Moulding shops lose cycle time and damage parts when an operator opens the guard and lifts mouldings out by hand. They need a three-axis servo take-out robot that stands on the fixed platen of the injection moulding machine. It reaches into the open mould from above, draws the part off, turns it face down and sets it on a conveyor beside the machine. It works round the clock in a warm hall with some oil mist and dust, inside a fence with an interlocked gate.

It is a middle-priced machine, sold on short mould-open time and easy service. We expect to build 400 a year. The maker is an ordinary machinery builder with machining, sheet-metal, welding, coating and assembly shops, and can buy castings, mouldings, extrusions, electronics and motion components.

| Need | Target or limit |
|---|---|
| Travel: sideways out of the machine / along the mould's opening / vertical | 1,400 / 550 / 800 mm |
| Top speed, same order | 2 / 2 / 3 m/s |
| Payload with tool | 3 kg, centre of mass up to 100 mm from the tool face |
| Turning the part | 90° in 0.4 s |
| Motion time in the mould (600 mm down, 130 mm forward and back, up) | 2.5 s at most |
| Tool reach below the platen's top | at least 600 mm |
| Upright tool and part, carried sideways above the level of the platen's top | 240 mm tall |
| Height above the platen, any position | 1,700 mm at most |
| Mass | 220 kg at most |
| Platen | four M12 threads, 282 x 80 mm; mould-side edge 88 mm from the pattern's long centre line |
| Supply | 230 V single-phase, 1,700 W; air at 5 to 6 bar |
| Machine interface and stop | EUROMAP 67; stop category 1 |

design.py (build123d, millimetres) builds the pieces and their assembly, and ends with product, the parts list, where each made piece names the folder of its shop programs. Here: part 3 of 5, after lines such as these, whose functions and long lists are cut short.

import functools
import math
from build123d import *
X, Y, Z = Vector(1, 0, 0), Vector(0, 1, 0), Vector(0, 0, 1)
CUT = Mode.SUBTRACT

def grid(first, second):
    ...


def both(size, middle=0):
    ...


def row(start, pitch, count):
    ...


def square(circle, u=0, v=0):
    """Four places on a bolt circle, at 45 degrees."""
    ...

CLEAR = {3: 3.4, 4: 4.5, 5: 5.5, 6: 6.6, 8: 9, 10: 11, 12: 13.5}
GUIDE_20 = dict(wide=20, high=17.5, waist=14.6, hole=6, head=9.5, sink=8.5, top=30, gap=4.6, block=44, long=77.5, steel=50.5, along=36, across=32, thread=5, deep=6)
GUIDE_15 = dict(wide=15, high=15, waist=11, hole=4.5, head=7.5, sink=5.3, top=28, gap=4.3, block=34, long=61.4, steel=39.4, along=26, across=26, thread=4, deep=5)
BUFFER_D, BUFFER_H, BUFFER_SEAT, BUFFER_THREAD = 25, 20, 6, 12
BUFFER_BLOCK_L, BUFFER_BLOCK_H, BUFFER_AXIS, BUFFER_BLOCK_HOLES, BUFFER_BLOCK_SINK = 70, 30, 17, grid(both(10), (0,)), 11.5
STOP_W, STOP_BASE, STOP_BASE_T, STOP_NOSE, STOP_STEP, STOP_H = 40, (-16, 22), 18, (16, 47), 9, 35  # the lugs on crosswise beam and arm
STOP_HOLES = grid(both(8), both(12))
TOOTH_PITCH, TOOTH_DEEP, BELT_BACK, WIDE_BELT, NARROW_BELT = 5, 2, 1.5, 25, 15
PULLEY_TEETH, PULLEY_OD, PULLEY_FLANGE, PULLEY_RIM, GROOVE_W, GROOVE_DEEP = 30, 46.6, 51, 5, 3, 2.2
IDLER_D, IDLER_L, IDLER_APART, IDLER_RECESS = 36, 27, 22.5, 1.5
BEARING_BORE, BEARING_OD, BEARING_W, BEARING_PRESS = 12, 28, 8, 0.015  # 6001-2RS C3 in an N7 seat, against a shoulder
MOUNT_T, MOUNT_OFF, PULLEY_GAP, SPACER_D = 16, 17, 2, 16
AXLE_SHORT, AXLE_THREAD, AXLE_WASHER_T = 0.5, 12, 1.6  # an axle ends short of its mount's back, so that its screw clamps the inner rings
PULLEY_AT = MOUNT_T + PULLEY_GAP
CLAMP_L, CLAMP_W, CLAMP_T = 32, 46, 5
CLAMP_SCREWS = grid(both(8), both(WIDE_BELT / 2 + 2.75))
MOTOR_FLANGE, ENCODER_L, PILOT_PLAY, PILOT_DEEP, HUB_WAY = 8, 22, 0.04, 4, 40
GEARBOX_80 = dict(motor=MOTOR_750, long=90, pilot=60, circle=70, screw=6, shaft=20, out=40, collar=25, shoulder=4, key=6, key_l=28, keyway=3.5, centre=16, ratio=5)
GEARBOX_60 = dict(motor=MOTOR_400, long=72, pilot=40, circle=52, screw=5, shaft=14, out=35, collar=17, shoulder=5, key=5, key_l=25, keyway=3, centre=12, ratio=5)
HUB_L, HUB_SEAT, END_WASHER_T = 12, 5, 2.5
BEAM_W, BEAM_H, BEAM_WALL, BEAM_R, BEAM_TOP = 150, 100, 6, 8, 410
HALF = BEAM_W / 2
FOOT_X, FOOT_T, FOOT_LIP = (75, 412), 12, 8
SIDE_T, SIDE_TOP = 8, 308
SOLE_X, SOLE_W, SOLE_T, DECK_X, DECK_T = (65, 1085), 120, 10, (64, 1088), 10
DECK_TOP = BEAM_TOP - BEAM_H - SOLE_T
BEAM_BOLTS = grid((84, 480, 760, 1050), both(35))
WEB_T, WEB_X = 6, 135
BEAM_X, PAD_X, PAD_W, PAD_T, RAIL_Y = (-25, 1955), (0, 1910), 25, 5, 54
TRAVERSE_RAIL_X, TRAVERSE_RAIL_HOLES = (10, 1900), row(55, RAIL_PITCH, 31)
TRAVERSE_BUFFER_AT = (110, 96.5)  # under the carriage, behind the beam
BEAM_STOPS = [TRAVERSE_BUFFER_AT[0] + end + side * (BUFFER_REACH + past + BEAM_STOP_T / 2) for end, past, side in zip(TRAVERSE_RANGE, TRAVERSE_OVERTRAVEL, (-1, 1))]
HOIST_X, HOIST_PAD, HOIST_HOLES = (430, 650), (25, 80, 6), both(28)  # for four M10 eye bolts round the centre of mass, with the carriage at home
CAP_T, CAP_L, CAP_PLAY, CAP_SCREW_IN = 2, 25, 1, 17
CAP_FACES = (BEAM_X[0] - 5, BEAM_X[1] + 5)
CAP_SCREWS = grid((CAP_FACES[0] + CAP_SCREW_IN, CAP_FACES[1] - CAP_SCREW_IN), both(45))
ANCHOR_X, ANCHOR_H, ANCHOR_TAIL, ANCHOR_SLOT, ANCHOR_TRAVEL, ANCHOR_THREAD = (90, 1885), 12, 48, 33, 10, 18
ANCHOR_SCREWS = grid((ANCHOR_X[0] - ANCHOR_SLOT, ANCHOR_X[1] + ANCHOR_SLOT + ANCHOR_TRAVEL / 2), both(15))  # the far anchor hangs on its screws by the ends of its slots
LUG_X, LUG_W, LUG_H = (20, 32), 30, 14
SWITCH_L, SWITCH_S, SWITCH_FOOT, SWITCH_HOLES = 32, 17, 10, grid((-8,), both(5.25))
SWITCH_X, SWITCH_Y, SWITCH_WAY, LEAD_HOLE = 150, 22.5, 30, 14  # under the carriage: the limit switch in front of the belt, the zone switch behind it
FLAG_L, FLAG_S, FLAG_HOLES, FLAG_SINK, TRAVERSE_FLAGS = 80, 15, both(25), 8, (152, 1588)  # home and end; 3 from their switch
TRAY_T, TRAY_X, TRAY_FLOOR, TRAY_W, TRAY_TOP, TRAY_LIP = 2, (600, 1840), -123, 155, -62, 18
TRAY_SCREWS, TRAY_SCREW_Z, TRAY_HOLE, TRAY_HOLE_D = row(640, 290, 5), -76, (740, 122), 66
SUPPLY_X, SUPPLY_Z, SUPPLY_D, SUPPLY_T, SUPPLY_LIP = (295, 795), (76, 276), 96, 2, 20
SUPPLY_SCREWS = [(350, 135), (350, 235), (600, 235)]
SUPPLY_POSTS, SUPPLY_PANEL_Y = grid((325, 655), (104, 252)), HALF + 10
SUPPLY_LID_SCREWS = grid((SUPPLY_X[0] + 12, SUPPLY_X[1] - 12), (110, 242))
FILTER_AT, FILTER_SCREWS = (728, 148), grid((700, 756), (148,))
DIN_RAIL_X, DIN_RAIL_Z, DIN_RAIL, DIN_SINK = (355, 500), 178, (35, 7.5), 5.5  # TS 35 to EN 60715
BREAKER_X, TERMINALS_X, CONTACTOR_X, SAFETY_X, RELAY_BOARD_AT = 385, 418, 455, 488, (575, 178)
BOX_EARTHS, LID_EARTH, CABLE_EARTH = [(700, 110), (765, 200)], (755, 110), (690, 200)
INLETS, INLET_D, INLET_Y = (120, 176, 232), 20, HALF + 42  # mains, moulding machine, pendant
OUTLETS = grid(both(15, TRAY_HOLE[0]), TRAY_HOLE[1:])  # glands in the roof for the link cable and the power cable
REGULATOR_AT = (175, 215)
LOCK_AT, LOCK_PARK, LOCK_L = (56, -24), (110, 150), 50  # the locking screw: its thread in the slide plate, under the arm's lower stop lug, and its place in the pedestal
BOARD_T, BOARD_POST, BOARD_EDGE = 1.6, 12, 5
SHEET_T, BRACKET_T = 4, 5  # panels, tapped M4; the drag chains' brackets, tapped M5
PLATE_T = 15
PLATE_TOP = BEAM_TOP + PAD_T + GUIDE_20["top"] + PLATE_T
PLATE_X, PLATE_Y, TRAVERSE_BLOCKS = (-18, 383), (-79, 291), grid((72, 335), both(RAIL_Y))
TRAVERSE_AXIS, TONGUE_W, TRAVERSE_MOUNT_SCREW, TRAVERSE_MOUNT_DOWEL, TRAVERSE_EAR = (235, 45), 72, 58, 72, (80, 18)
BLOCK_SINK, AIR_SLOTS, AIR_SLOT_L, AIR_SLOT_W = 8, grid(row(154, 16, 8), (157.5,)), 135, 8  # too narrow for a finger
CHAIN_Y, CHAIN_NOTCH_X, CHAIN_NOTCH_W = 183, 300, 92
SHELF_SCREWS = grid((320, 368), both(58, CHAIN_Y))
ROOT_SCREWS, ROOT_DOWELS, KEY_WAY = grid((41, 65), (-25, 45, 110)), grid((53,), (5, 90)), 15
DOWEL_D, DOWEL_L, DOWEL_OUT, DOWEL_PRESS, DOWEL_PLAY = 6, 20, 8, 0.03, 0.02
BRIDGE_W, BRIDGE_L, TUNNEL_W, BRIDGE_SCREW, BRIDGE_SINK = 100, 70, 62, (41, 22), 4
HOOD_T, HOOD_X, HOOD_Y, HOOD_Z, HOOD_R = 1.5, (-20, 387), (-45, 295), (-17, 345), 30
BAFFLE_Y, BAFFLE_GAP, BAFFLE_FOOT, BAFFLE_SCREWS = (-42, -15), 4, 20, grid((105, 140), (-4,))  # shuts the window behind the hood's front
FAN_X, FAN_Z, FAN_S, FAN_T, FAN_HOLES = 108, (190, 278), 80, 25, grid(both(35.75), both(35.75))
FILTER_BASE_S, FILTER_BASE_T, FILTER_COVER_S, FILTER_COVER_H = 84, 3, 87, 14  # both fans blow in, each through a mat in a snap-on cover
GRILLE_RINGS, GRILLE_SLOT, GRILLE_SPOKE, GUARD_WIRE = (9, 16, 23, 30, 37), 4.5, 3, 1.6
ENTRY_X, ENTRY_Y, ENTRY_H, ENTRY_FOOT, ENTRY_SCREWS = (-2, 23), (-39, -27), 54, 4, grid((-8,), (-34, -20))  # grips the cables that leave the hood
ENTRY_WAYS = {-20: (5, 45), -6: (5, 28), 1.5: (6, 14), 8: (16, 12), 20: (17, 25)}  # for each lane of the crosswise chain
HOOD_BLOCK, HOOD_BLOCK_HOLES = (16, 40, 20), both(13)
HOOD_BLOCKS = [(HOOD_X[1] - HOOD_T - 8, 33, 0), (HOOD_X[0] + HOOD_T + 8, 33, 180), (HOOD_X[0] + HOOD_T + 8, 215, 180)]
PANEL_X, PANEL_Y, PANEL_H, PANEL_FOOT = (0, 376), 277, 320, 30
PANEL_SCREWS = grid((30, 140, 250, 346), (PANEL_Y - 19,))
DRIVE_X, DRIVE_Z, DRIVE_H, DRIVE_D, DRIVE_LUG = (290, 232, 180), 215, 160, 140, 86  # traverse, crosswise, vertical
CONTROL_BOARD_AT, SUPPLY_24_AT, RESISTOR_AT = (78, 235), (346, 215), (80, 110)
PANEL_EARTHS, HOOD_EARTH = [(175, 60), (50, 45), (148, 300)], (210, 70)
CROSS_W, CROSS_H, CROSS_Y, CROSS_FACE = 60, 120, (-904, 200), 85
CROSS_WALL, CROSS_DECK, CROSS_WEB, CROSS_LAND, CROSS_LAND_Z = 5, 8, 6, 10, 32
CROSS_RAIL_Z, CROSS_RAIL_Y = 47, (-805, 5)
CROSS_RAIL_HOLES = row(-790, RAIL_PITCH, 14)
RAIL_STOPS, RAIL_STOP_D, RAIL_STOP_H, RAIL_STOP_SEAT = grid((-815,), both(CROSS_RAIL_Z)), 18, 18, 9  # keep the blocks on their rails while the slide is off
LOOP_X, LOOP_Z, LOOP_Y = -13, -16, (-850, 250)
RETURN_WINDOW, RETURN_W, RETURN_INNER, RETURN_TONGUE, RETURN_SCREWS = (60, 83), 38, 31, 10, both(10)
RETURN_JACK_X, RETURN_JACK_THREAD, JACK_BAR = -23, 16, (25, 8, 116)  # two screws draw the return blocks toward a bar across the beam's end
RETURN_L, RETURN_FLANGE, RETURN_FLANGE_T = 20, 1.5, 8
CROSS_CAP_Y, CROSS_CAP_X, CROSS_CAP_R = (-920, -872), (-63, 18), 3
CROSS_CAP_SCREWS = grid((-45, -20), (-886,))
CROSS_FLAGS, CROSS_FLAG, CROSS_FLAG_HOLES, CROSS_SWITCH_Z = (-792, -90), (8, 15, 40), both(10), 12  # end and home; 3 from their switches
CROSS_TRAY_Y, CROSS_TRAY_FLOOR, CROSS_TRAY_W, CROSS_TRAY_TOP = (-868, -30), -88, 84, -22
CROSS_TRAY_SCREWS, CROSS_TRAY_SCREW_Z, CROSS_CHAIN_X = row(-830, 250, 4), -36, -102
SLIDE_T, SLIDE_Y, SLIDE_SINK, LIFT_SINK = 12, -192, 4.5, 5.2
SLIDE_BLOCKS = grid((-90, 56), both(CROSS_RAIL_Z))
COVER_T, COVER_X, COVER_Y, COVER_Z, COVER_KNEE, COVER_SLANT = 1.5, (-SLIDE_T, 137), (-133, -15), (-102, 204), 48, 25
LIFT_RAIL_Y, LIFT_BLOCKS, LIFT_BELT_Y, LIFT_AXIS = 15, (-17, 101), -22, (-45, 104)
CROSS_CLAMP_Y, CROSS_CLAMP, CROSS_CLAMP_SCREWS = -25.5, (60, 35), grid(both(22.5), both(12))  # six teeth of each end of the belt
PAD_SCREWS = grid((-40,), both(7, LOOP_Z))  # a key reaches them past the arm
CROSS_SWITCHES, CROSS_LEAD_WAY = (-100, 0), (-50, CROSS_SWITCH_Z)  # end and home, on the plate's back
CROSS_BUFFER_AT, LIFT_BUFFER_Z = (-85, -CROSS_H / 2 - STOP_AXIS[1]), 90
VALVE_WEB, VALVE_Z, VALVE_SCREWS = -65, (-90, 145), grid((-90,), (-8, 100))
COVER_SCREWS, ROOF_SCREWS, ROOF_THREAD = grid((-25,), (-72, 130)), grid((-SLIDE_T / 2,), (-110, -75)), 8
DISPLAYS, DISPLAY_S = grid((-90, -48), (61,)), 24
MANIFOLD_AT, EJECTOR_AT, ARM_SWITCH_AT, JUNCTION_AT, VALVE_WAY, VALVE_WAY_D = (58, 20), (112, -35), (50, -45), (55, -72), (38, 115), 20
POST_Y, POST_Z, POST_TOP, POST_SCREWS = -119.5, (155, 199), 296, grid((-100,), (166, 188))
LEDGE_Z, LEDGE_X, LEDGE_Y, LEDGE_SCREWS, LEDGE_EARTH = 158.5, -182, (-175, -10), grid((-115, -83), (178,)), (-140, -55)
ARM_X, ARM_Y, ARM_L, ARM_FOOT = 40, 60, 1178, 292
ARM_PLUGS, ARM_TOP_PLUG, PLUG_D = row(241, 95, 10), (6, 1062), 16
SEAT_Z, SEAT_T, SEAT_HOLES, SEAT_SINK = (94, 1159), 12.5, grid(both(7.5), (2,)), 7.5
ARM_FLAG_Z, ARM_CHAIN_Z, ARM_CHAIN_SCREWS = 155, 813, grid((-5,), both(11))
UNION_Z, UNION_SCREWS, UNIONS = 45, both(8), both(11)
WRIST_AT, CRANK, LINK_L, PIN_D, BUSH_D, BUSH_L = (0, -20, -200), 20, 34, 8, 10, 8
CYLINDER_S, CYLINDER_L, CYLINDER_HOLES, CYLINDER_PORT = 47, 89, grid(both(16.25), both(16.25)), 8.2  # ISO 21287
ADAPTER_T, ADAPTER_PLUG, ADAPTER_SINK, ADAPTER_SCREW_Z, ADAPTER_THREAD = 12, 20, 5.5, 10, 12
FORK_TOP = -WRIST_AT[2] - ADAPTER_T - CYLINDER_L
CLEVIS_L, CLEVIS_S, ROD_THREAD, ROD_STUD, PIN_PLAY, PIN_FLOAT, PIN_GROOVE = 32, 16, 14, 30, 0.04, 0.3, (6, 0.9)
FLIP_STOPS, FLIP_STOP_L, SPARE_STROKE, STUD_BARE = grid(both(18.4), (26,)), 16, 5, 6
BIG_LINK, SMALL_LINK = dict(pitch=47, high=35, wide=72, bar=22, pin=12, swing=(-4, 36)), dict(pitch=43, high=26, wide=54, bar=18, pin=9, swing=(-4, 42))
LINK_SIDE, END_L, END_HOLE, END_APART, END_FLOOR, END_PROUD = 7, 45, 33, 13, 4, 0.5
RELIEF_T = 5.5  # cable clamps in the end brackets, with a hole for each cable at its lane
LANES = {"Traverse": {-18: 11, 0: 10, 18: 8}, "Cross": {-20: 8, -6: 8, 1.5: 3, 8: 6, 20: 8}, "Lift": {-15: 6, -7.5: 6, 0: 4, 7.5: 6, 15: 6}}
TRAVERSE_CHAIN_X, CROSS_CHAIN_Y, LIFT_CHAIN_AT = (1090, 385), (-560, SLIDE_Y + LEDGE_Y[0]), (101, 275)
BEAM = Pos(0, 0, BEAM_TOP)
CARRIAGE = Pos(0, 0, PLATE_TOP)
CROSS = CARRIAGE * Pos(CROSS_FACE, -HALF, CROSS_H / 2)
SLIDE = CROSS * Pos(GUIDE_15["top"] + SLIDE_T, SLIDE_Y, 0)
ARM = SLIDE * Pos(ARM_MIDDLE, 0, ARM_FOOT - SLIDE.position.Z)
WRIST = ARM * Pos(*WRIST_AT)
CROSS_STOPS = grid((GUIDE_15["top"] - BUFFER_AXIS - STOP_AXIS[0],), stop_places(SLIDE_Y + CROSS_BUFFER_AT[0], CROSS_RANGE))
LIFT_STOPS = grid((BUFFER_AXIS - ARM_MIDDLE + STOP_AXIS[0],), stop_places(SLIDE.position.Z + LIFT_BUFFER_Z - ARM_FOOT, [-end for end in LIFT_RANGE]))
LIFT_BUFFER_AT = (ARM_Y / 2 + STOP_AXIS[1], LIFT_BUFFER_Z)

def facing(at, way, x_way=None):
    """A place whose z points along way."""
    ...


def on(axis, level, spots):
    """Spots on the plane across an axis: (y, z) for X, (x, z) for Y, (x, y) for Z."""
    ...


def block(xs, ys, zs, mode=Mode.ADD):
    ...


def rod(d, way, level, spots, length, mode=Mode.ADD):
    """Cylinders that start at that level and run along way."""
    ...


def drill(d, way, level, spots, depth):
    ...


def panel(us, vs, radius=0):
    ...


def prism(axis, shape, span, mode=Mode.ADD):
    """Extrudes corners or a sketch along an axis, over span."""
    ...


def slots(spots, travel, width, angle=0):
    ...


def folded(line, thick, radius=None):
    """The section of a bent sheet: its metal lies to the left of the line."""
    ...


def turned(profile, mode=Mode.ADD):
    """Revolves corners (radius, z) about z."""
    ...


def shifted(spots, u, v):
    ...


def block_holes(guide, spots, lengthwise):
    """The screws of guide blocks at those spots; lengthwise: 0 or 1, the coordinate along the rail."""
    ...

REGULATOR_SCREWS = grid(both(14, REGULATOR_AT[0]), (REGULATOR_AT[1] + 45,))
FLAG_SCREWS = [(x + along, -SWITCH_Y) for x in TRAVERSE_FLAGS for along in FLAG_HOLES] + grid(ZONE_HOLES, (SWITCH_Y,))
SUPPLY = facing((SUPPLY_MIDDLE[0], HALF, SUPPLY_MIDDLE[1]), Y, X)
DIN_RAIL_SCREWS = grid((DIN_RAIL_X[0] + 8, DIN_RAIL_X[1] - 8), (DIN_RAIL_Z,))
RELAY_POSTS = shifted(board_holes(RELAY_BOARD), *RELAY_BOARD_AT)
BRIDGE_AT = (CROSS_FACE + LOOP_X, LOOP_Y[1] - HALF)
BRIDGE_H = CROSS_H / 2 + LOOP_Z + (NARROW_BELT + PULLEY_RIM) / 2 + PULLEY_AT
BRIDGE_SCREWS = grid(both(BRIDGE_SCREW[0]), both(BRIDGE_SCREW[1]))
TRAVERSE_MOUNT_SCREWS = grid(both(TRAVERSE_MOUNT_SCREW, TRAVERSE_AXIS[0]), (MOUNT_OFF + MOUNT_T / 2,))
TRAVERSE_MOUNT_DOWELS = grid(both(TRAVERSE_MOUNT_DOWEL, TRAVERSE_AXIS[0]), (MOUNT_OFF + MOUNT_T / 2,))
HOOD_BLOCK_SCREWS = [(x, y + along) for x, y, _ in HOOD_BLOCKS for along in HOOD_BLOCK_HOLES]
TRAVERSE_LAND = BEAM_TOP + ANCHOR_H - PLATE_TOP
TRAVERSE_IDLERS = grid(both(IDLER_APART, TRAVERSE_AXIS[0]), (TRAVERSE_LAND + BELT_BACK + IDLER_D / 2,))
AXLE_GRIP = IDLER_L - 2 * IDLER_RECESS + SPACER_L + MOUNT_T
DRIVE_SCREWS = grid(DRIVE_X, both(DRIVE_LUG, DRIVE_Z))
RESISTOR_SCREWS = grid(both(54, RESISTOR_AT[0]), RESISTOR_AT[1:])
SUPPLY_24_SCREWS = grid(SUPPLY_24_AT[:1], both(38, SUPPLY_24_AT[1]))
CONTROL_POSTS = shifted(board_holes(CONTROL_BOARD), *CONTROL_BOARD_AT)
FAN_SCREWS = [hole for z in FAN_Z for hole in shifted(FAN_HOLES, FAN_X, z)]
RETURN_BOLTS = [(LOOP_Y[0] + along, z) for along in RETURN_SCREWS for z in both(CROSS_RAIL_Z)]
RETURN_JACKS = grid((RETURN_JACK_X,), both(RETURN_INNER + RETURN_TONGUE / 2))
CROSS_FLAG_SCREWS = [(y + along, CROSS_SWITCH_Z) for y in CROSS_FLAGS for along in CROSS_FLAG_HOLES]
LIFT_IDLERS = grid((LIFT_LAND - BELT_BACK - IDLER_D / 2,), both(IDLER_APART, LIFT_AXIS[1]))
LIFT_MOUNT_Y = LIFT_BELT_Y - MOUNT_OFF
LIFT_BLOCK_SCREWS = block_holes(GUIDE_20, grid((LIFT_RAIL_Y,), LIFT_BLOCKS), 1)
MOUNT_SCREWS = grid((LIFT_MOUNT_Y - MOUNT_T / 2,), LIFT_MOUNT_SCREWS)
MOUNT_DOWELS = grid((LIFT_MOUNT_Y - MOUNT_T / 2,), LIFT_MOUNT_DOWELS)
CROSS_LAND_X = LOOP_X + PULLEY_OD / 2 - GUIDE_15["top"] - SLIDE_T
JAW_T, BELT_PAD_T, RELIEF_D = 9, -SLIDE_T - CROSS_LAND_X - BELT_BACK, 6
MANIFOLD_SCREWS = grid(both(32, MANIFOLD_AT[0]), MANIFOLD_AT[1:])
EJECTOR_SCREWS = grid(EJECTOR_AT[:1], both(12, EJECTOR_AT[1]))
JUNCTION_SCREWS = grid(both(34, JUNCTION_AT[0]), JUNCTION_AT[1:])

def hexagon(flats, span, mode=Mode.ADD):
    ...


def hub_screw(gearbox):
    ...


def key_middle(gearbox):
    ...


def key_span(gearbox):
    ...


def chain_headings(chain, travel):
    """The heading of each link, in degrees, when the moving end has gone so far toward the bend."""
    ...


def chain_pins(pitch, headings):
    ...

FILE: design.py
def chain_bends(chain, travel):
    headings = chain_headings(chain, travel)
    return [after - before for before, after in zip([0, *headings], headings)]


def chain_places(chain):
    headings = chain_headings(chain, 0)
    return [chain["at"] * Pos(x, 0, z) * Rot(0, -heading, 0) for (x, z), heading in zip(chain_pins(chain["link"]["pitch"], headings), [*headings, 180])]


# ---------------------------------------------------------------- electrics and air


def make_proximity_switch():
    with BuildPart() as switch:
        block(both(SWITCH_L / 2), both(SWITCH_S / 2), (0, SWITCH_FOOT))
        block((SWITCH_L / 2 - SWITCH_S, SWITCH_L / 2), both(SWITCH_S / 2), (0, SWITCH_S))
        drill(CLEAR[3], Z, 0, SWITCH_HOLES, SWITCH_FOOT)
    return switch.part


DRIVE_PLUGS = dict(mains=(55, 30), control=(15, 26), motor=(-25, 26), encoder=(-62, 20))  # place and length


def servo_drive(wide):
    with BuildPart() as drive:
        block(both(wide / 2), both(DRIVE_LUG + 6), (0, 2))
        block(both(wide / 2), both(DRIVE_H / 2), (0, DRIVE_D))
        for level in row(10, 9, 8):  # heat sink
            block((wide / 2 - 12, wide / 2), both(DRIVE_H / 2), (level, level + 6), CUT)
        for y, tall in DRIVE_PLUGS.values():
            block(both(8), both(tall / 2, y), (DRIVE_D, DRIVE_D + 14))
        drill(CLEAR[4], Z, 0, grid((0,), both(DRIVE_LUG)), 2)
    return drive.part


def make_supply_24():
    with BuildPart() as supply:
        block(both(15), both(64.5), (0, 97))
        block((-3, 13.5), (-64.5, -50), (20, 97), CUT)  # terminals, under their cover
        drill(3, Z, 0, shifted(SUPPLY_24_SCREWS, -SUPPLY_24_AT[0], -SUPPLY_24_AT[1]), 5)
    return supply.part


def lugged(size, lugs, foot, screw):
    """A housing that stands on z = 0, on a foot with a screw hole in each lug."""
    (u, v), edge = lugs[-1], 1.5 * screw
    block(both(max(u + edge, size[0] / 2)), both(max(v + edge, size[1] / 2)), (0, foot))
    prism(Z, panel(both(size[0] / 2), both(size[1] / 2), 2), (0, size[2]))
    drill(CLEAR[screw], Z, 0, lugs, foot)


def make_resistor():
    with BuildPart() as resistor:
        lugged((94, 40, 20), shifted(RESISTOR_SCREWS, -RESISTOR_AT[0], -RESISTOR_AT[1]), 2, 4)
    return resistor.part


def make_din_rail():
    half, brim = DIN_RAIL[0] / 2, DIN_RAIL[1] - 1
    with BuildPart() as piece:
        prism(X, folded([(-half, brim), (4 - half, brim), (4 - half, 0), (half - 4, 0), (half - 4, brim), (half, brim)], 1, 0.8), DIN_RAIL_X)
        drill(CLEAR[4], Z, 0, shifted(DIN_RAIL_SCREWS, 0, -DIN_RAIL_Z), 1)
    return piece.part


def on_din_rail(size, nose):
    """A housing that stands on z = 0, with a nose, and two catches that snap behind the rail's brims."""
    half, long = DIN_RAIL[0] / 2, both(size[0])
    prism(Z, panel(both(size[0] / 2), both(size[1] / 2), 2), (0, size[2]))
    block(both(size[0] / 2), both(22.5), (0, nose))
    catch = [(half + 0.4, 0), (half - 0.7, 3.5), (half - 0.7, DIN_SINK - 1), (half, DIN_SINK - 1), (half, 18), (half - 1, 18), (half - 1, DIN_SINK)]
    prism(X, catch + [(-u, v) for u, v in catch[::-1]], long, CUT)
    for side in (1, -1):
        block(long, (side * (half + 1.4), side * (half + 2.6)), (0, 18), CUT)


def make_breaker():
    with BuildPart() as breaker:
        on_din_rail((36, 82, 50), 68)
        block(both(15), (-10, -2), (68, 76))
    return breaker.part


def make_contactor():
    with BuildPart() as contactor:
        on_din_rail((45, 78, 55), 74)
    return contactor.part


def make_terminal_block():
    with BuildPart() as terminals:
        on_din_rail((26, 56, 36), 46)
    return terminals.part


def make_safety_relay():
    with BuildPart() as relay:
        on_din_rail((18, 90, 48), 68)
    return relay.part


def make_junction_block():
    with BuildPart() as junction:
        lugged((56, 24, 22), shifted(JUNCTION_SCREWS, -JUNCTION_AT[0], -JUNCTION_AT[1]), 4, 4)
    return junction.part


def make_mains_filter():
    with BuildPart() as mains_filter:
        prism(Z, panel(both(38), both(22), 3), (0, 30))
        drill(4, Z, 0, shifted(FILTER_SCREWS, -FILTER_AT[0], -FILTER_AT[1]), 8)
    return mains_filter.part


def make_ring_terminal():
    with BuildPart() as terminal:
        rod(8.5, Z, 0, [(0, 0)], 0.8)
        block((0, 10), both(2), (0, 0.8))
        rod(4.6, X, 9, [(0, 2.3)], 10)
        drill(4.3, Z, 0, [(0, 0)], 0.8)
    return terminal.part


def make_cable_entry():
    x, far = ENTRY_SCREWS[1]
    with BuildPart() as entry:
        prism(Y, panel(ENTRY_X, (0, ENTRY_H)), ENTRY_Y)
        block((x - 6, ENTRY_X[0] + 4), (ENTRY_Y[0], far + 6), (0, ENTRY_FOOT))
        drill(CLEAR[4], Z, 0, ENTRY_SCREWS, ENTRY_FOOT)
        for lane, spot in ENTRY_WAYS.items():
            drill(LANES["Cross"][lane] + 0.2, Y, ENTRY_Y[0], [spot], ENTRY_Y[1] - ENTRY_Y[0])
    return entry.part


def cable_gland(bore):
    with BuildPart() as gland:
        turned([(bore / 2, -10), (INLET_D / 2, -10), (INLET_D / 2, 0), (11, 0), (11, 24, 4), (bore / 2, 24)])
        hexagon(24, (0, 5))
        hexagon(24, (10, 18))
        drill(bore, Z, 0, [(0, 0)], 20)
    return gland.part


def make_panel_socket():
    with BuildPart() as socket:
        turned([(0, -16), (INLET_D / 2, -16), (INLET_D / 2, 0), (13, 0), (13, 3), (10.5, 3), (10.5, 14), (8.5, 14), (8.5, 4), (0, 4)])
        block((7, 9), both(1), (4, 14))  # keys the plug
    return socket.part


@functools.cache
def grommet(hole, wall):
    bore, rim = hole / 2 - 3, hole / 2 + 2.5
    with BuildPart() as piece:
        turned([(bore, -wall - 1.5), (hole / 2 + 0.2, -wall - 1.5), (hole / 2 + 1, -wall), (hole / 2, -wall), (hole / 2, 0), (rim, 0), (rim, 1.5, 1), (bore, 1.5, 1)])
    return piece.part


@functools.cache
def hole_plug(wall):
    stem = PLUG_D / 2 - 0.05
    with BuildPart() as plug:
        turned([(0, 0), (stem - 1.2, 0), (stem - 1.2, -wall - 4), (stem - 0.5, -wall - 4), (stem + 0.45, -wall - 0.6), (stem, -wall), (stem, 0), (10, 0), (10, 1.5, 1), (0, 1.5)])
        with Locations((0, 0, -wall / 2 - 2.5)), PolarLocations(0, 2, 0, 180):
            Box(2 * PLUG_D, 1.8, wall + 4, mode=CUT)
    return plug.part


def make_fan_frame():
    with BuildPart() as frame:
        for level in (0, FAN_T - 4):
            prism(Z, panel(both(FAN_S / 2), both(FAN_S / 2), 3.5), (level, level + 4))
        rod(FAN_S - 0.4, Z, 0, [(0, 0)], FAN_T)
        drill(FAN_S - 3.6, Z, 0, [(0, 0)], FAN_T)
        rod(35, Z, 0, [(0, 0)], 3)
        with Locations((0, 0, 1.5)), PolarLocations(0, 2, 0, 180):
            Box(FAN_S - 2, 4, 3)
        drill(4.3, Z, 0, FAN_HOLES, FAN_T)
    return frame.part


def make_fan_rotor():
    with BuildPart() as rotor:
        rod(35, Z, 3, [(0, 0)], FAN_T - 4)
        with Locations(*[Rot(0, 0, 360 / 7 * k) * Pos(25.5, 0, FAN_T / 2 + 1) * Rot(42, 0, 0) for k in range(7)]):
            Box(21, 24, 1.2)
    return rotor.part


def make_fan_guard():
    with BuildPart() as guard:
        with Locations((0, 0, GUARD_WIRE / 2)), PolarLocations(0, 2, 45, 180):
            Box(math.dist(FAN_HOLES[0], FAN_HOLES[-1]), GUARD_WIRE, GUARD_WIRE)
        rod(8.5, Z, 0, FAN_HOLES, GUARD_WIRE)
        drill(CLEAR[4], Z, 0, FAN_HOLES, GUARD_WIRE)
        for radius in GRILLE_RINGS:
            turned(panel(both(GUARD_WIRE / 2, radius), (GUARD_WIRE - 0.4, 2 * GUARD_WIRE - 0.4), 0.6))
    return guard.part


def make_filter_base():
    """Stands on z = 0; the cover snaps behind its brim."""
    brim = FILTER_BASE_S / 2
    with BuildPart() as base:
        block(both(brim - 1), both(brim - 1), (0, 1.5))
        block(both(brim), both(brim), (1.5, FILTER_BASE_T))
        drill(FAN_S - 4, Z, 0, [(0, 0)], FILTER_BASE_T)
        drill(CLEAR[4], Z, 0, FAN_HOLES, FILTER_BASE_T)
    return base.part


def make_filter_cover():
    """With its mat, which lies behind the slots."""
    brim = FILTER_BASE_S / 2
    with BuildPart() as cover:
        prism(Z, panel(both(FILTER_COVER_S / 2), both(FILTER_COVER_S / 2), 2), (0, FILTER_COVER_H))
        block(both(brim - 0.8), both(brim - 0.8), (0, 1.5), CUT)
        block(both(brim + 0.2), both(brim + 0.2), (1.5, 6), CUT)
        prism(Z, slots(grid((0,), row(-30, 12, 6)), 64, 6), (FILTER_COVER_H - 2, FILTER_COVER_H), CUT)
    return cover.part


def make_regulator():
    with BuildPart() as unit:
        block(both(22), (0, 3), (10, 52))
        block(both(20), (0, 52), (-20, 20))
        rod(34, -Z, -20, [(0, 32)], 70)  # filter bowl
        rod(28, Z, 20, [(0, 36)], 18)  # knob
        rod(36, Y, 52, [(0, 0)], 16)  # gauge
        rod(15, X, -36, [(30, 0)], 72)  # push-in fittings for 8 mm hose
        drill(CLEAR[5], Y, 0, shifted(REGULATOR_SCREWS, -REGULATOR_AT[0], -REGULATOR_AT[1]), 3)
    return unit.part


MANIFOLD_PORTS = [(-18, 8), (0, 8), (18, 8), (-9, 22), (9, 22)]  # supply, grip, to the ejector, and the wrist's two


def make_manifold():
    with BuildPart() as base:
        lugged((52, 50, 28), grid(both(32), (0,)), 4, 4)
        rod(10, Y, 25, MANIFOLD_PORTS, 6)
    return base.part


def make_manifold_coils():
    with BuildPart() as coils:
        for x in (-17, 0, 17):
            block(both(7.5, x), (-55, -25), (2, 26))
    return coils.part


def make_ejector():
    with BuildPart() as ejector:
        prism(Z, panel(both(9), both(25), 2), (0, 16))
        rod(10, Y, 25, [(0, 8)], 8)
        rod(10, -X, -9, [(0, 8)], 6)
        rod(12, -Y, -25, [(0, 8)], 22)  # silencer
        drill(CLEAR[3], Z, 0, grid((0,), both(12)), 16)
    return ejector.part


def make_pressure_switch():
    half = DISPLAY_S / 2 - 0.1
    with BuildPart() as switch:
        prism(Z, panel(both(half + 1.1), both(half + 1.1), 1), (0, 2))
        block(both(half), both(half), (-24, 0))
        prism(X, [(half, -COVER_T), (half + 0.5, -COVER_T - 0.2), (half, -8), (-half, -8), (-half - 0.5, -COVER_T - 0.2), (-half, -COVER_T)], both(4))  # panel clips
    return switch.part


def make_union():
    with BuildPart() as union:
        turned([(3, -14), (6, -14), (6, 0), (5.5, 0), (5.5, 14), (3, 14)])
        hexagon(15, (0, 4))
        drill(6, Z, 0, [(0, 0)], 4)
    return union.part


def make_cylinder():
    """Rear face on z = 0, rod toward -z, ports on +y."""
    half = CYLINDER_S / 2
    with BuildPart() as body:
        prism(Z, panel(both(half), both(half), 4), (-CYLINDER_L, 0))
        for side in (1, -1):
            block((side * (half - 4.5), side * half), both(2.5), (-CYLINDER_L, 0), CUT)  # grooves for the reed switches
            block(both(2.5, 6 * side), (-half, 2 - half), (-CYLINDER_L, 0), CUT)
        drill(32, -Z, -14, [(0, 0)], CYLINDER_L - 30)
        drill(12.1, Z, -CYLINDER_L, [(0, 0)], 20)
        drill(5.2, -Z, 0, CYLINDER_HOLES, CYLINDER_L)
        drill(9.73, -Y, half, CYLINDER_PORTS, 7)
        drill(3, -Y, half, CYLINDER_PORTS, half)
        drill(3, -Z, -CYLINDER_PORT, [(0, 10)], CYLINDER_L - 2 * CYLINDER_PORT)
    return body.part


CYLINDER_PORTS = grid((0,), (-CYLINDER_PORT, CYLINDER_PORT - CYLINDER_L))
ROD_OUT = FORK_TOP + CRANK - LINK_L - CLEVIS_L - STUD_BARE


def make_cylinder_rod():
    piston, shoulder = 16 + SPARE_STROKE - CYLINDER_L, -CYLINDER_L - ROD_OUT
    with BuildPart() as piece:
        turned([(0, piston + 14), (15.95, piston + 14), (15.95, piston), (6, piston), (6, shoulder), (4, shoulder), (4, shoulder + ROD_THREAD), (0, shoulder + ROD_THREAD)])
    return piece.part


def make_reed_switches():
    with BuildPart() as switch:
        block((-4.5, -0.2), both(2.5), both(12))
    return switch.part


def make_throttle():
    with BuildPart() as throttle:
        turned([(1.5, -6), (4.865, -6), (4.865, 0), (7, 0), (7, 20), (4, 20), (4, 28), (0, 28), (0, 12), (1.5, 12)])
        hexagon(13, (0, 4))
        drill(3, Z, 0, [(0, 0)], 4)
        rod(12, X, 0, [(0, 13)], 21)
        drill(6, -X, 21, [(0, 13)], 13)
        drill(3, X, 0, [(0, 11.5)], 9)
    return throttle.part


def make_clevis():
    """DIN 71752 G8 x 16, from its pin."""
    with BuildPart() as clevis:
        prism(X, [(-8, -10, 5), (8, -10, 5), (8, 20), (-8, 20)], both(CLEVIS_S / 2))
        rod(14, Z, 20, [(0, 0)], CLEVIS_L - 20)
        block(both(BUSH_L / 2 + 0.15), both(8), (-10, 16), CUT)
        drill(PIN_D, X, -CLEVIS_S / 2, [(0, 0)], CLEVIS_S)
        drill(8, -Z, CLEVIS_L, [(0, 0)], CLEVIS_L - 16)
    return clevis.part


# ---------------------------------------------------------------- where each copy lies


def lying(link, way, level, spots, x_way=None):
    """Places on a link whose z points along way."""
    return [link * facing(at, way, x_way) for at in on(way, level, spots)]


def screwed(link, way, level, spots):
    """Places for screws that go in along way, with their heads bearing at that level."""
    return lying(link, -way, level, spots)


def along(places, *levels):
    return [place * Pos(0, 0, level) for place in places for level in levels]


TRAVERSE_DRIVE = CARRIAGE * facing((TRAVERSE_AXIS[0], MOUNT_OFF + MOUNT_T, TRAVERSE_AXIS[1]), -Y, Z)
CROSS_DRIVE = CARRIAGE * facing((*BRIDGE_AT, BRIDGE_H), -Z, X)
LIFT_DRIVE = SLIDE * facing((LIFT_AXIS[0], LIFT_MOUNT_Y - MOUNT_T, LIFT_AXIS[1]), Y, -X)
SMALL_DRIVES = [CROSS_DRIVE, LIFT_DRIVE]
TRAVERSE_MOTOR = TRAVERSE_DRIVE * Pos(0, 0, -GEARBOX_80["long"])
CROSS_MOTOR, LIFT_MOTOR = along(SMALL_DRIVES, -GEARBOX_60["long"])
IDLERS = lying(CARRIAGE, Y, -IDLER_L / 2, TRAVERSE_IDLERS) + lying(SLIDE, -Y, LIFT_BELT_Y + IDLER_L / 2, LIFT_IDLERS)
RETURN = CROSS * Pos(LOOP_X, LOOP_Y[0], 0)
RETURN_IDLER = RETURN * Pos(0, 0, LOOP_Z - RETURN_L / 2)
BEARINGS = along(IDLERS, IDLER_RECESS, IDLER_L - IDLER_RECESS - BEARING_W) + along([RETURN_IDLER], 0, RETURN_L - BEARING_W)
ANCHORS = [BEAM * Pos(ANCHOR_X[0], 0, 0), BEAM * Pos(ANCHOR_X[1], 0, 0) * Rot(0, 0, 180)]
SEATS = lying(ARM, -X, -ARM_X / 2, grid((LIFT_BELT_Y,), SEAT_Z), Z)
CLAMPS = along(ANCHORS, ANCHOR_H + BELT_BACK) + along(SEATS, SEAT_T + BELT_BACK)
JAW = SLIDE * facing((CROSS_LAND_X, CROSS_CLAMP_Y, LOOP_Z), X, Y)
SWITCHES = [  # traverse limit, zone; crosswise end, home; arm up
    *[CARRIAGE * facing((SWITCH_X, side * SWITCH_Y, -PLATE_T), -Z, side * X) for side in (-1, 1)],
    *[SLIDE * facing((-SLIDE_T, y, CROSS_SWITCH_Z), -X, side * Y) for y, side in zip(CROSS_SWITCHES, (-1, 1))],
    *lying(SLIDE, Y, VALVE_WEB, [ARM_SWITCH_AT], -Z),
]
BUFFER_BLOCKS = [*lying(CARRIAGE, -Z, -PLATE_T, [TRAVERSE_BUFFER_AT], X), *lying(SLIDE, -X, -SLIDE_T, [CROSS_BUFFER_AT], Y), *lying(SLIDE, X, 0, [LIFT_BUFFER_AT], Z)]
BUFFERS = [place * facing((way.X * BUFFER_BLOCK_L / 2, 0, BUFFER_AXIS), way) for place in BUFFER_BLOCKS for way in (-X, X)]
STOP_LUGS = lying(CROSS, -Z, -CROSS_H / 2, CROSS_STOPS, X) + lying(ARM, Y, ARM_Y / 2, LIFT_STOPS, -X)
FLAGS = [*lying(BEAM, Z, 0, grid(TRAVERSE_FLAGS, (-SWITCH_Y,))), ARM * facing((0, -ARM_Y / 2, ARM_FLAG_Z), -Y, Z)]
FANS = lying(CARRIAGE, -Y, HOOD_Y[0] + HOOD_T + FAN_T, grid((FAN_X,), FAN_Z))
CYLINDER = ARM * Pos(0, 0, -ADAPTER_T)
CRANK_PIN, CLEVIS = WRIST * Pos(0, CRANK, -CRANK), WRIST * Pos(0, CRANK, LINK_L - CRANK)
UNION_BRACKET = ARM * Pos(0, ARM_Y / 2, UNION_Z)
PANEL_BACK, SUPPLY_FACE, VALVE_FRONT = PANEL_Y + SHEET_T, SUPPLY_PANEL_Y + SHEET_T, VALVE_WEB - SHEET_T
HOME, SWITCHGEAR_Y = Pos(0, 0, 0), SUPPLY_FACE + DIN_RAIL[1] - DIN_SINK
PULLEY_ENDS = [drive * Pos(0, 0, PULLEY_AT + belt + PULLEY_RIM) for drive, belt in ((TRAVERSE_DRIVE, WIDE_BELT), (CROSS_DRIVE, NARROW_BELT), (LIFT_DRIVE, WIDE_BELT))]
EARTHS = [  # each earth wire's end has a stud of its own: the masked spot that it stands on, and the sheet's thickness
    *[(lying(HOME, Y, HALF + SUPPLY_T, [spot], way)[0], SUPPLY_T) for spot, way in zip(BOX_EARTHS, (-X, Z))],
    (lying(HOME, -Y, HALF + SUPPLY_D, [LID_EARTH], Z)[0], SUPPLY_T),
    *[(lying(CARRIAGE, -Y, PANEL_Y, [spot], way)[0], SHEET_T) for spot, way in zip(PANEL_EARTHS, (Z, -X))],
    (lying(CARRIAGE, Y, PANEL_BACK, PANEL_EARTHS[2:], -Z)[0], SHEET_T),
    (lying(CARRIAGE, -Y, HOOD_Y[1] - HOOD_T, [HOOD_EARTH], Z)[0], HOOD_T),
    (lying(SLIDE, Z, LEDGE_Z, [LEDGE_EARTH], -Y)[0], BRACKET_T),
    (lying(HOME, Y, HALF + SUPPLY_T, [CABLE_EARTH], Z)[0], SUPPLY_T),
]

BIG_RISE, SMALL_RISE = BIG_LINK["high"] / 2 + END_PROUD, SMALL_LINK["high"] / 2 + END_PROUD
TRAVERSE_RUN, CROSS_RUN, LIFT_RUN = BEAM_TOP + TRAY_FLOOR + TRAY_T + BIG_RISE, CROSS_TRAY_FLOOR + TRAY_T + BIG_RISE, POST_Y + SMALL_RISE

CHAINS = {  # each from its fixed end: x toward the bend, z toward the moving run
    "Traverse": dict(link=BIG_LINK, count=25, on="frame", to="carriage", joint="traverse", way=1, at=Pos(TRAVERSE_CHAIN_X[0], CHAIN_Y, TRAVERSE_RUN),
                     span=(TRAVERSE_CHAIN_X[1] - TRAVERSE_CHAIN_X[0], PLATE_TOP - PLATE_T + BIG_RISE - TRAVERSE_RUN)),
    "Cross": dict(link=BIG_LINK, count=16, on="carriage", to="slide", joint="crosswise", way=-1, at=CROSS * facing((CROSS_CHAIN_X, CROSS_CHAIN_Y[0], CROSS_RUN), Z, -Y),
                  span=(CROSS_CHAIN_Y[0] - CROSS_CHAIN_Y[1], LEDGE_Z + BIG_RISE - CROSS_RUN)),
    "Lift": dict(link=SMALL_LINK, count=18, on="slide", to="arm", joint="vertical", way=1, at=SLIDE * facing((LIFT_CHAIN_AT[0], LIFT_RUN, LIFT_CHAIN_AT[1]), Y, Z),
                 span=(ARM_FOOT + ARM_CHAIN_Z - SLIDE.position.Z - LIFT_CHAIN_AT[1], ARM_Y / 2 - SMALL_RISE - LIFT_RUN)),
}
LINKS = {name: chain_places(chain) for name, chain in CHAINS.items()}
RELIEFS = {name: [links[0] * Pos(RELIEF_T / 2 - END_L, 0, 0), links[-1] * Pos(END_L - RELIEF_T / 2, 0, 0)] for name, links in LINKS.items()}

THROTTLE_WAYS = (X + Z, X + 2 * Z)

AT = {
    # pedestal and traverse beam
    "Foot": [HOME],
    "Front side": [Pos(0, -HALF, 0)],
    "Rear side": [Pos(0, HALF - SIDE_T, 0)],
    "Deck": [Pos(0, 0, DECK_TOP)],
    "Web": [Pos(WEB_X, 0, FOOT_T)],
    "Belly": [HOME],
    "Traverse beam": [BEAM],
    "Sole": [Pos(0, 0, DECK_TOP)],
    "Rail pad": [BEAM * Pos(0, y, 0) for y in both(RAIL_Y)],
    "Tension lug": [BEAM * Pos(LUG_X[0], 0, 0)],
    "Beam stop": [BEAM * Pos(x, HALF, 0) for x in BEAM_STOPS],
    "Hoist pad": [BEAM * Pos(x, 0, 0) for x in HOIST_X],
    "Beam bolt": screwed(HOME, Z, DECK_TOP - DECK_T, BEAM_BOLTS),
    "Beam cap": [BEAM * facing((x, 0, -BEAM_H / 2), way, Z.cross(way)) for x, way in zip(CAP_FACES, (X, -X))],
    "Beam cap screw": screwed(BEAM, -Z, CAP_T, CAP_SCREWS),
    "Traverse rail": [BEAM * Pos(0, y, PAD_T) for y in both(RAIL_Y)],
    "Traverse rail screw": screwed(BEAM, -Z, PAD_T + GUIDE_20["high"] - GUIDE_20["sink"], grid(TRAVERSE_RAIL_HOLES, both(RAIL_Y))),
    "Traverse block": lying(BEAM, Z, PAD_T, TRAVERSE_BLOCKS),
    "Buffer": BUFFERS,
    "Buffer bush": BUFFERS,
    "Buffer screw": along(BUFFERS, BUFFER_SEAT),
    "Buffer block": BUFFER_BLOCKS,
    "Buffer block screw": [screw for place in BUFFER_BLOCKS for screw in screwed(place, -Z, BUFFER_BLOCK_H - BUFFER_BLOCK_SINK, BUFFER_BLOCK_HOLES)],
    "Stop lug": STOP_LUGS,
    "Stop lug screw": [screw for place in STOP_LUGS for screw in screwed(place, -Z, STOP_BASE_T, STOP_HOLES)],
    "Belt anchor": ANCHORS,
    "Anchor screw": screwed(BEAM, -Z, ANCHOR_H, ANCHOR_SCREWS),
    "Traverse tension screw": screwed(BEAM, X, LUG_X[0], [(0, ANCHOR_H / 2)]),
    "Traverse belt": [BEAM * facing((0, 0, ANCHOR_H), -Y, X)],
    "Traverse belt loop": [CARRIAGE * facing((TRAVERSE_AXIS[0], 0, TRAVERSE_LAND), -Y, X)],
    "Clamp plate": CLAMPS,
    "Clamp screw": [screw for place in CLAMPS for screw in screwed(place, -Z, CLAMP_T, CLAMP_SCREWS)],
    "Proximity switch": SWITCHES,
    "Switch screw": [screw for place in SWITCHES for screw in screwed(place, -Z, SWITCH_FOOT, SWITCH_HOLES)],
    "Traverse tray": [BEAM],
    "Traverse tray screw": screwed(BEAM, -Y, HALF + TRAY_T, grid(TRAY_SCREWS, (TRAY_SCREW_Z,))),
    # supply box
    "Supply box": [SUPPLY],
    "Supply box screw": screwed(HOME, -Y, HALF + SUPPLY_T, SUPPLY_SCREWS),
    "Panel standoff": lying(HOME, Y, HALF, SUPPLY_POSTS),
    "Supply panel": [SUPPLY * Pos(0, 0, SUPPLY_PANEL_Y - HALF)],
    "Supply panel screw": screwed(HOME, -Y, SUPPLY_FACE, SUPPLY_POSTS),
    "Supply lid": [SUPPLY * Pos(0, 0, SUPPLY_D)],
    "Supply lid screw": screwed(HOME, -Y, HALF + SUPPLY_D + SUPPLY_T, SUPPLY_LID_SCREWS),
    "Lid nut": lying(HOME, -Y, HALF + SUPPLY_D - SUPPLY_T, SUPPLY_LID_SCREWS),
    "Switchgear rail": lying(HOME, Y, SUPPLY_FACE, [(0, DIN_RAIL_Z)]),
    "Breaker": lying(HOME, Y, SWITCHGEAR_Y, [(BREAKER_X, DIN_RAIL_Z)]),
    "Contactor": lying(HOME, Y, SWITCHGEAR_Y, [(CONTACTOR_X, DIN_RAIL_Z)]),
    "Terminal block": lying(HOME, Y, SWITCHGEAR_Y, [(TERMINALS_X, DIN_RAIL_Z)]),
    "Safety relay": lying(HOME, Y, SWITCHGEAR_Y, [(SAFETY_X, DIN_RAIL_Z)]),
    "Switchgear screw": screwed(HOME, -Y, SUPPLY_FACE + 1, DIN_RAIL_SCREWS),
    "Mains filter": lying(HOME, Y, HALF + SUPPLY_T, [FILTER_AT]),
    "Filter screw": screwed(HOME, Y, HALF, FILTER_SCREWS),
    "Relay board": lying(HOME, Y, SUPPLY_PANEL_Y + BOARD_POST, [RELAY_BOARD_AT]),
    "Board standoff": lying(HOME, Y, SUPPLY_PANEL_Y, RELAY_POSTS) + lying(CARRIAGE, -Y, PANEL_BACK, CONTROL_POSTS),
    "Board screw": screwed(HOME, -Y, SUPPLY_PANEL_Y + BOARD_POST + BOARD_T, RELAY_POSTS) + screwed(CARRIAGE, Y, PANEL_BACK - BOARD_POST - BOARD_T, CONTROL_POSTS),
    "Earth stud": [place * Pos(0, 0, -thick) for place, thick in EARTHS],
    "Earth terminal": [place for place, _ in EARTHS],
    "Earth nut": [place * Pos(0, 0, 0.8) for place, _ in EARTHS],
    "Mains gland": lying(HOME, -X, SUPPLY_X[0], [(INLET_Y, INLETS[0])]),
    "Cable gland": lying(HOME, -X, SUPPLY_X[0], [(INLET_Y, INLETS[1])]) + lying(HOME, Z, SUPPLY_Z[1], OUTLETS),
    "Panel socket": lying(HOME, -X, SUPPLY_X[0], [(INLET_Y, INLETS[2])]),
    "Inlet nut": lying(HOME, X, SUPPLY_X[0] + SUPPLY_T, grid((INLET_Y,), INLETS)) + lying(HOME, -Z, SUPPLY_Z[1] - SUPPLY_T, OUTLETS),
    "Regulator": [Pos(REGULATOR_AT[0], HALF, REGULATOR_AT[1])],
    "Regulator screw": screwed(HOME, -Y, HALF + 3, REGULATOR_SCREWS),
    "Locking screw": screwed(HOME, -Y, HALF + 10, [LOCK_PARK]),
    # traverse carriage
    "Carriage plate": [CARRIAGE],
    "Traverse block screw": screwed(CARRIAGE, -Z, -BLOCK_SINK, block_holes(GUIDE_20, TRAVERSE_BLOCKS, 0)),
    "Traverse mount": [CARRIAGE * Pos(TRAVERSE_AXIS[0], MOUNT_OFF, 0)],
    "Traverse mount screw": screwed(CARRIAGE, -Z, TRAVERSE_EAR[1], TRAVERSE_MOUNT_SCREWS),
    "Mount dowel": lying(CARRIAGE, Z, DOWEL_OUT - DOWEL_L, TRAVERSE_MOUNT_DOWELS) + lying(SLIDE, -X, DOWEL_L - DOWEL_OUT - SLIDE_T, MOUNT_DOWELS),
    "Idler": IDLERS,
    "Idler axle": along(IDLERS, IDLER_RECESS),
    "Idler spacer": along(IDLERS, IDLER_L - IDLER_RECESS) + [RETURN * Pos(0, 0, -RETURN_INNER)],
    "Axle washer": along(IDLERS, IDLER_RECESS + AXLE_GRIP),
    "Axle screw": along(IDLERS, IDLER_RECESS + AXLE_GRIP + AXLE_WASHER_T),
    "Idler sleeve": along(IDLERS, IDLER_RECESS + BEARING_W),
    "Return sleeve": along([RETURN_IDLER], BEARING_W),
    "Inner ring": BEARINGS,
    "Outer ring": BEARINGS,
    "Traverse motor": [TRAVERSE_MOTOR],
    "Traverse stator": [TRAVERSE_MOTOR],
    "Traverse rotor": [TRAVERSE_MOTOR],
    "Traverse encoder": [TRAVERSE_MOTOR],
    "Cross motor": [CROSS_MOTOR],
    "Cross stator": [CROSS_MOTOR],
    "Cross rotor": [CROSS_MOTOR],
    "Cross encoder": [CROSS_MOTOR],
    "Lift motor": [LIFT_MOTOR],
    "Lift stator": [LIFT_MOTOR],
    "Lift rotor": [LIFT_MOTOR],
    "Lift encoder": [LIFT_MOTOR],
    "Lift brake": [LIFT_MOTOR],
    "Large gearbox": [TRAVERSE_DRIVE],
    "Large output shaft": [TRAVERSE_DRIVE],
    "Large sun shaft": [TRAVERSE_DRIVE],
    "Large hub screw": [screw for place in [TRAVERSE_DRIVE] for screw in screwed(place, -Y, HUB_SEAT, [hub_screw(GEARBOX_80)])],
    "Large key": [place * facing((key_span(GEARBOX_80)[0], 0, key_middle(GEARBOX_80)), X, Z) for place in [TRAVERSE_DRIVE]],
    "Large gearbox screw": [screw for place in [TRAVERSE_DRIVE] for screw in screwed(place, -Z, MOUNT_T - 6.5, square(GEARBOX_80["circle"]))],
    "Large motor screw": [screw for place in [TRAVERSE_DRIVE] for screw in screwed(place, Z, -GEARBOX_80["long"] - MOTOR_FLANGE, square(GEARBOX_80["motor"]["circle"]))],
    "Large end washer": PULLEY_ENDS[:1],
    "Small gearbox": SMALL_DRIVES,
    "Small output shaft": SMALL_DRIVES,
    "Small sun shaft": SMALL_DRIVES,
    "Small hub screw": [screw for place in SMALL_DRIVES for screw in screwed(place, -Y, HUB_SEAT, [hub_screw(GEARBOX_60)])],
    "Small key": [place * facing((key_span(GEARBOX_60)[0], 0, key_middle(GEARBOX_60)), X, Z) for place in SMALL_DRIVES],
    "Small gearbox screw": [screw for place in SMALL_DRIVES for screw in screwed(place, -Z, MOUNT_T - 5.5, square(GEARBOX_60["circle"]))],
    "Small motor screw": [screw for place in SMALL_DRIVES for screw in screwed(place, Z, -GEARBOX_60["long"] - MOTOR_FLANGE, square(GEARBOX_60["motor"]["circle"]))],
    "Small end washer": PULLEY_ENDS[1:],
    "Traverse shaft screw": along(PULLEY_ENDS[:1], END_WASHER_T),
    "Cross shaft screw": along(PULLEY_ENDS[1:2], END_WASHER_T),
    "Lift shaft screw": along(PULLEY_ENDS[2:], END_WASHER_T),
    "Traverse pulley": along([TRAVERSE_DRIVE], PULLEY_AT),
    "Cross pulley": along([CROSS_DRIVE], PULLEY_AT),
    "Lift pulley": along([LIFT_DRIVE], PULLEY_AT),
    "Flag": FLAGS,
    "Zone flag": [BEAM * Pos(0, SWITCH_Y, 0)],
    "Flag screw": screwed(BEAM, -Z, FLAG_S - FLAG_SINK, FLAG_SCREWS) + screwed(FLAGS[-1], -Z, FLAG_S - FLAG_SINK, grid(FLAG_HOLES, (0,))),
    "Chain shelf": [CARRIAGE * Pos(0, 0, -PLATE_T)],
    "Shelf screw": screwed(CARRIAGE, Z, -PLATE_T - BRACKET_T, SHELF_SCREWS),
    "Drive bridge": [CARRIAGE * Pos(*BRIDGE_AT, 0)],
    "Bridge screw": screwed(CARRIAGE, -Z, BRIDGE_H - BRIDGE_SINK, shifted(BRIDGE_SCREWS, *BRIDGE_AT)),
    # control box
    "Drive panel": [CARRIAGE],
    "Drive panel screw": screwed(CARRIAGE, -Z, SHEET_T, PANEL_SCREWS),
    "Large servo drive": lying(CARRIAGE, -Y, PANEL_Y, [(DRIVE_X[0], DRIVE_Z)]),
    "Small servo drive": lying(CARRIAGE, -Y, PANEL_Y, grid(DRIVE_X[1:], (DRIVE_Z,))),
    "Braking resistor": lying(CARRIAGE, -Y, PANEL_Y, [RESISTOR_AT]),
    "Servo drive screw": screwed(CARRIAGE, Y, PANEL_Y - 2, DRIVE_SCREWS + RESISTOR_SCREWS),
    "Cable entry": [CARRIAGE],
    "Entry screw": screwed(CARRIAGE, -Z, ENTRY_FOOT, ENTRY_SCREWS),
    "Baffle": [CARRIAGE],
    "Baffle screw": screwed(CARRIAGE, -Z, HOOD_T, BAFFLE_SCREWS),
    "Power supply": lying(CARRIAGE, -Y, PANEL_Y, [SUPPLY_24_AT]),
    "Power supply screw": screwed(CARRIAGE, -Y, PANEL_BACK, SUPPLY_24_SCREWS),
    "Control board": lying(CARRIAGE, -Y, PANEL_BACK - BOARD_POST, [CONTROL_BOARD_AT]),
    "Hood": [CARRIAGE],
    "Hood front": [CARRIAGE * Pos(0, HOOD_Y[0], 0)],
    "Hood back": [CARRIAGE * Pos(0, HOOD_Y[1] - HOOD_T, 0)],
    "Hood block": [CARRIAGE * Pos(x, y, 0) for x, y, _ in HOOD_BLOCKS],
    "Hood block screw": screwed(CARRIAGE, -Z, HOOD_BLOCK[2], HOOD_BLOCK_SCREWS),
    "Hood screw": [CARRIAGE * Pos(x, y, HOOD_BLOCK[2] / 2) * Rot(0, 0, turn) * facing((HOOD_BLOCK[0] / 2 + HOOD_T, 0, 0), X) for x, y, turn in HOOD_BLOCKS],
    "Fan frame": FANS,
    "Fan rotor": FANS,
    "Fan screw": screwed(CARRIAGE, Y, HOOD_Y[0] - FILTER_BASE_T, FAN_SCREWS),
    "Fan guard": [place * Rot(180, 0, 0) for place in FANS],
    "Fan nut": lying(CARRIAGE, Y, HOOD_Y[0] + HOOD_T + FAN_T + GUARD_WIRE, FAN_SCREWS),
    "Filter base": lying(CARRIAGE, -Y, HOOD_Y[0], grid((FAN_X,), FAN_Z)),
    "Filter cover": lying(CARRIAGE, -Y, HOOD_Y[0], grid((FAN_X,), FAN_Z)),
    # crosswise beam
    "Cross beam": [CROSS],
    "Root screw": screwed(CARRIAGE, -Z, CROSS_DECK, ROOT_SCREWS),
    "Root dowel": lying(CARRIAGE, Z, -13, ROOT_DOWELS),
    "Cross rail": lying(CROSS, X, 0, grid((0,), both(CROSS_RAIL_Z)), Y),
    "Cross rail screw": screwed(CROSS, -X, GUIDE_15["high"] - GUIDE_15["sink"], grid(CROSS_RAIL_HOLES, both(CROSS_RAIL_Z))),
    "Cross block": lying(CROSS, X, 0, shifted(SLIDE_BLOCKS, SLIDE_Y, 0), Y),
    "Rail stop": lying(CROSS, X, 0, RAIL_STOPS),
    "Rail stop screw": screwed(CROSS, -X, RAIL_STOP_SEAT, RAIL_STOPS),
    "Return block": [CROSS * Pos(0, LOOP_Y[0], 0) * Rot(turn, 0, 0) for turn in (0, 180)],
    "Return screw": screwed(CROSS, -X, RETURN_FLANGE_T, RETURN_BOLTS),
    "Return pin": [RETURN],
    "Return idler": [RETURN_IDLER],
    "Jack bar": [CROSS * Pos(0, CROSS_Y[0], 0)],
    "Cross tension screw": screwed(CROSS, Y, CROSS_Y[0] - JACK_BAR[1], RETURN_JACKS),
    "Cross belt": [CROSS * Pos(LOOP_X, LOOP_Y[1], LOOP_Z)],
    "Cross cap": [CROSS * facing((0, CROSS_CAP_Y[0], 0), Y, X)],
    "Cross cap screw": screwed(CROSS, -Z, CROSS_H / 2 + CAP_T, CROSS_CAP_SCREWS),
    "Cross tray": [CROSS],
    "Cross tray screw": screwed(CROSS, X, -CROSS_W - TRAY_T, grid(CROSS_TRAY_SCREWS, (CROSS_TRAY_SCREW_Z,))),
    # crosswise carriage
    "Slide plate": [SLIDE],
    "Cross block screw": screwed(SLIDE, -X, -SLIDE_SINK, block_holes(GUIDE_15, SLIDE_BLOCKS, 0)),
    "Belt jaw": [JAW],
    "Belt pad": along([JAW], BELT_BACK),
    "Jaw screw": screwed(JAW, -Z, BELT_BACK + BELT_PAD_T - SLIDE_SINK, CROSS_CLAMP_SCREWS),
    "Pad screw": screwed(SLIDE, -X, 0, PAD_SCREWS),
    "Cross flag": [CROSS * Pos(0, y, CROSS_SWITCH_Z) for y in CROSS_FLAGS],
    "Cross flag screw": screwed(CROSS, -X, CROSS_FLAG[0] - SLIDE_SINK, CROSS_FLAG_SCREWS),
    "Lift block": lying(SLIDE, -X, GUIDE_20["top"], grid((LIFT_RAIL_Y,), LIFT_BLOCKS), Z),
    "Lift block screw": screwed(SLIDE, X, LIFT_SINK - SLIDE_T, LIFT_BLOCK_SCREWS),
    "Lift mount": [SLIDE * Pos(0, LIFT_MOUNT_Y, 0)],
    "Lift mount screw": screwed(SLIDE, -X, 0, MOUNT_SCREWS),
    "Valve plate": [SLIDE],
    "Chain post": [SLIDE],
    "Chain ledge": [SLIDE],
    "Bracket screw": screwed(SLIDE, -X, SHEET_T, VALVE_SCREWS) + screwed(SLIDE, -X, BRACKET_T, POST_SCREWS) + screwed(SLIDE, X, -SLIDE_T - BRACKET_T, LEDGE_SCREWS),
    "Valve manifold": lying(SLIDE, -Y, VALVE_FRONT, [MANIFOLD_AT]),
    "Valve coils": lying(SLIDE, -Y, VALVE_FRONT, [MANIFOLD_AT]),
    "Manifold screw": screwed(SLIDE, Y, VALVE_FRONT - 4, MANIFOLD_SCREWS),
    "Junction block": lying(SLIDE, -Y, VALVE_FRONT, [JUNCTION_AT]),
    "Junction screw": screwed(SLIDE, Y, VALVE_FRONT - 4, JUNCTION_SCREWS),
    "Ejector": lying(SLIDE, -Y, VALVE_FRONT, [EJECTOR_AT]),
    "Ejector screw": screwed(SLIDE, Y, VALVE_FRONT - 16, EJECTOR_SCREWS),
    "Slide cover": [SLIDE],
    "Cover screw": screwed(SLIDE, -X, COVER_X[1], COVER_SCREWS) + screwed(SLIDE, -Z, COVER_Z[1], ROOF_SCREWS),
    "Pressure switch": lying(SLIDE, X, COVER_X[1], DISPLAYS),
    # arm and wrist
    "Arm": [ARM],
    "Lift rail": lying(ARM, -X, -ARM_X / 2, [(LIFT_RAIL_Y, 0)], Z),
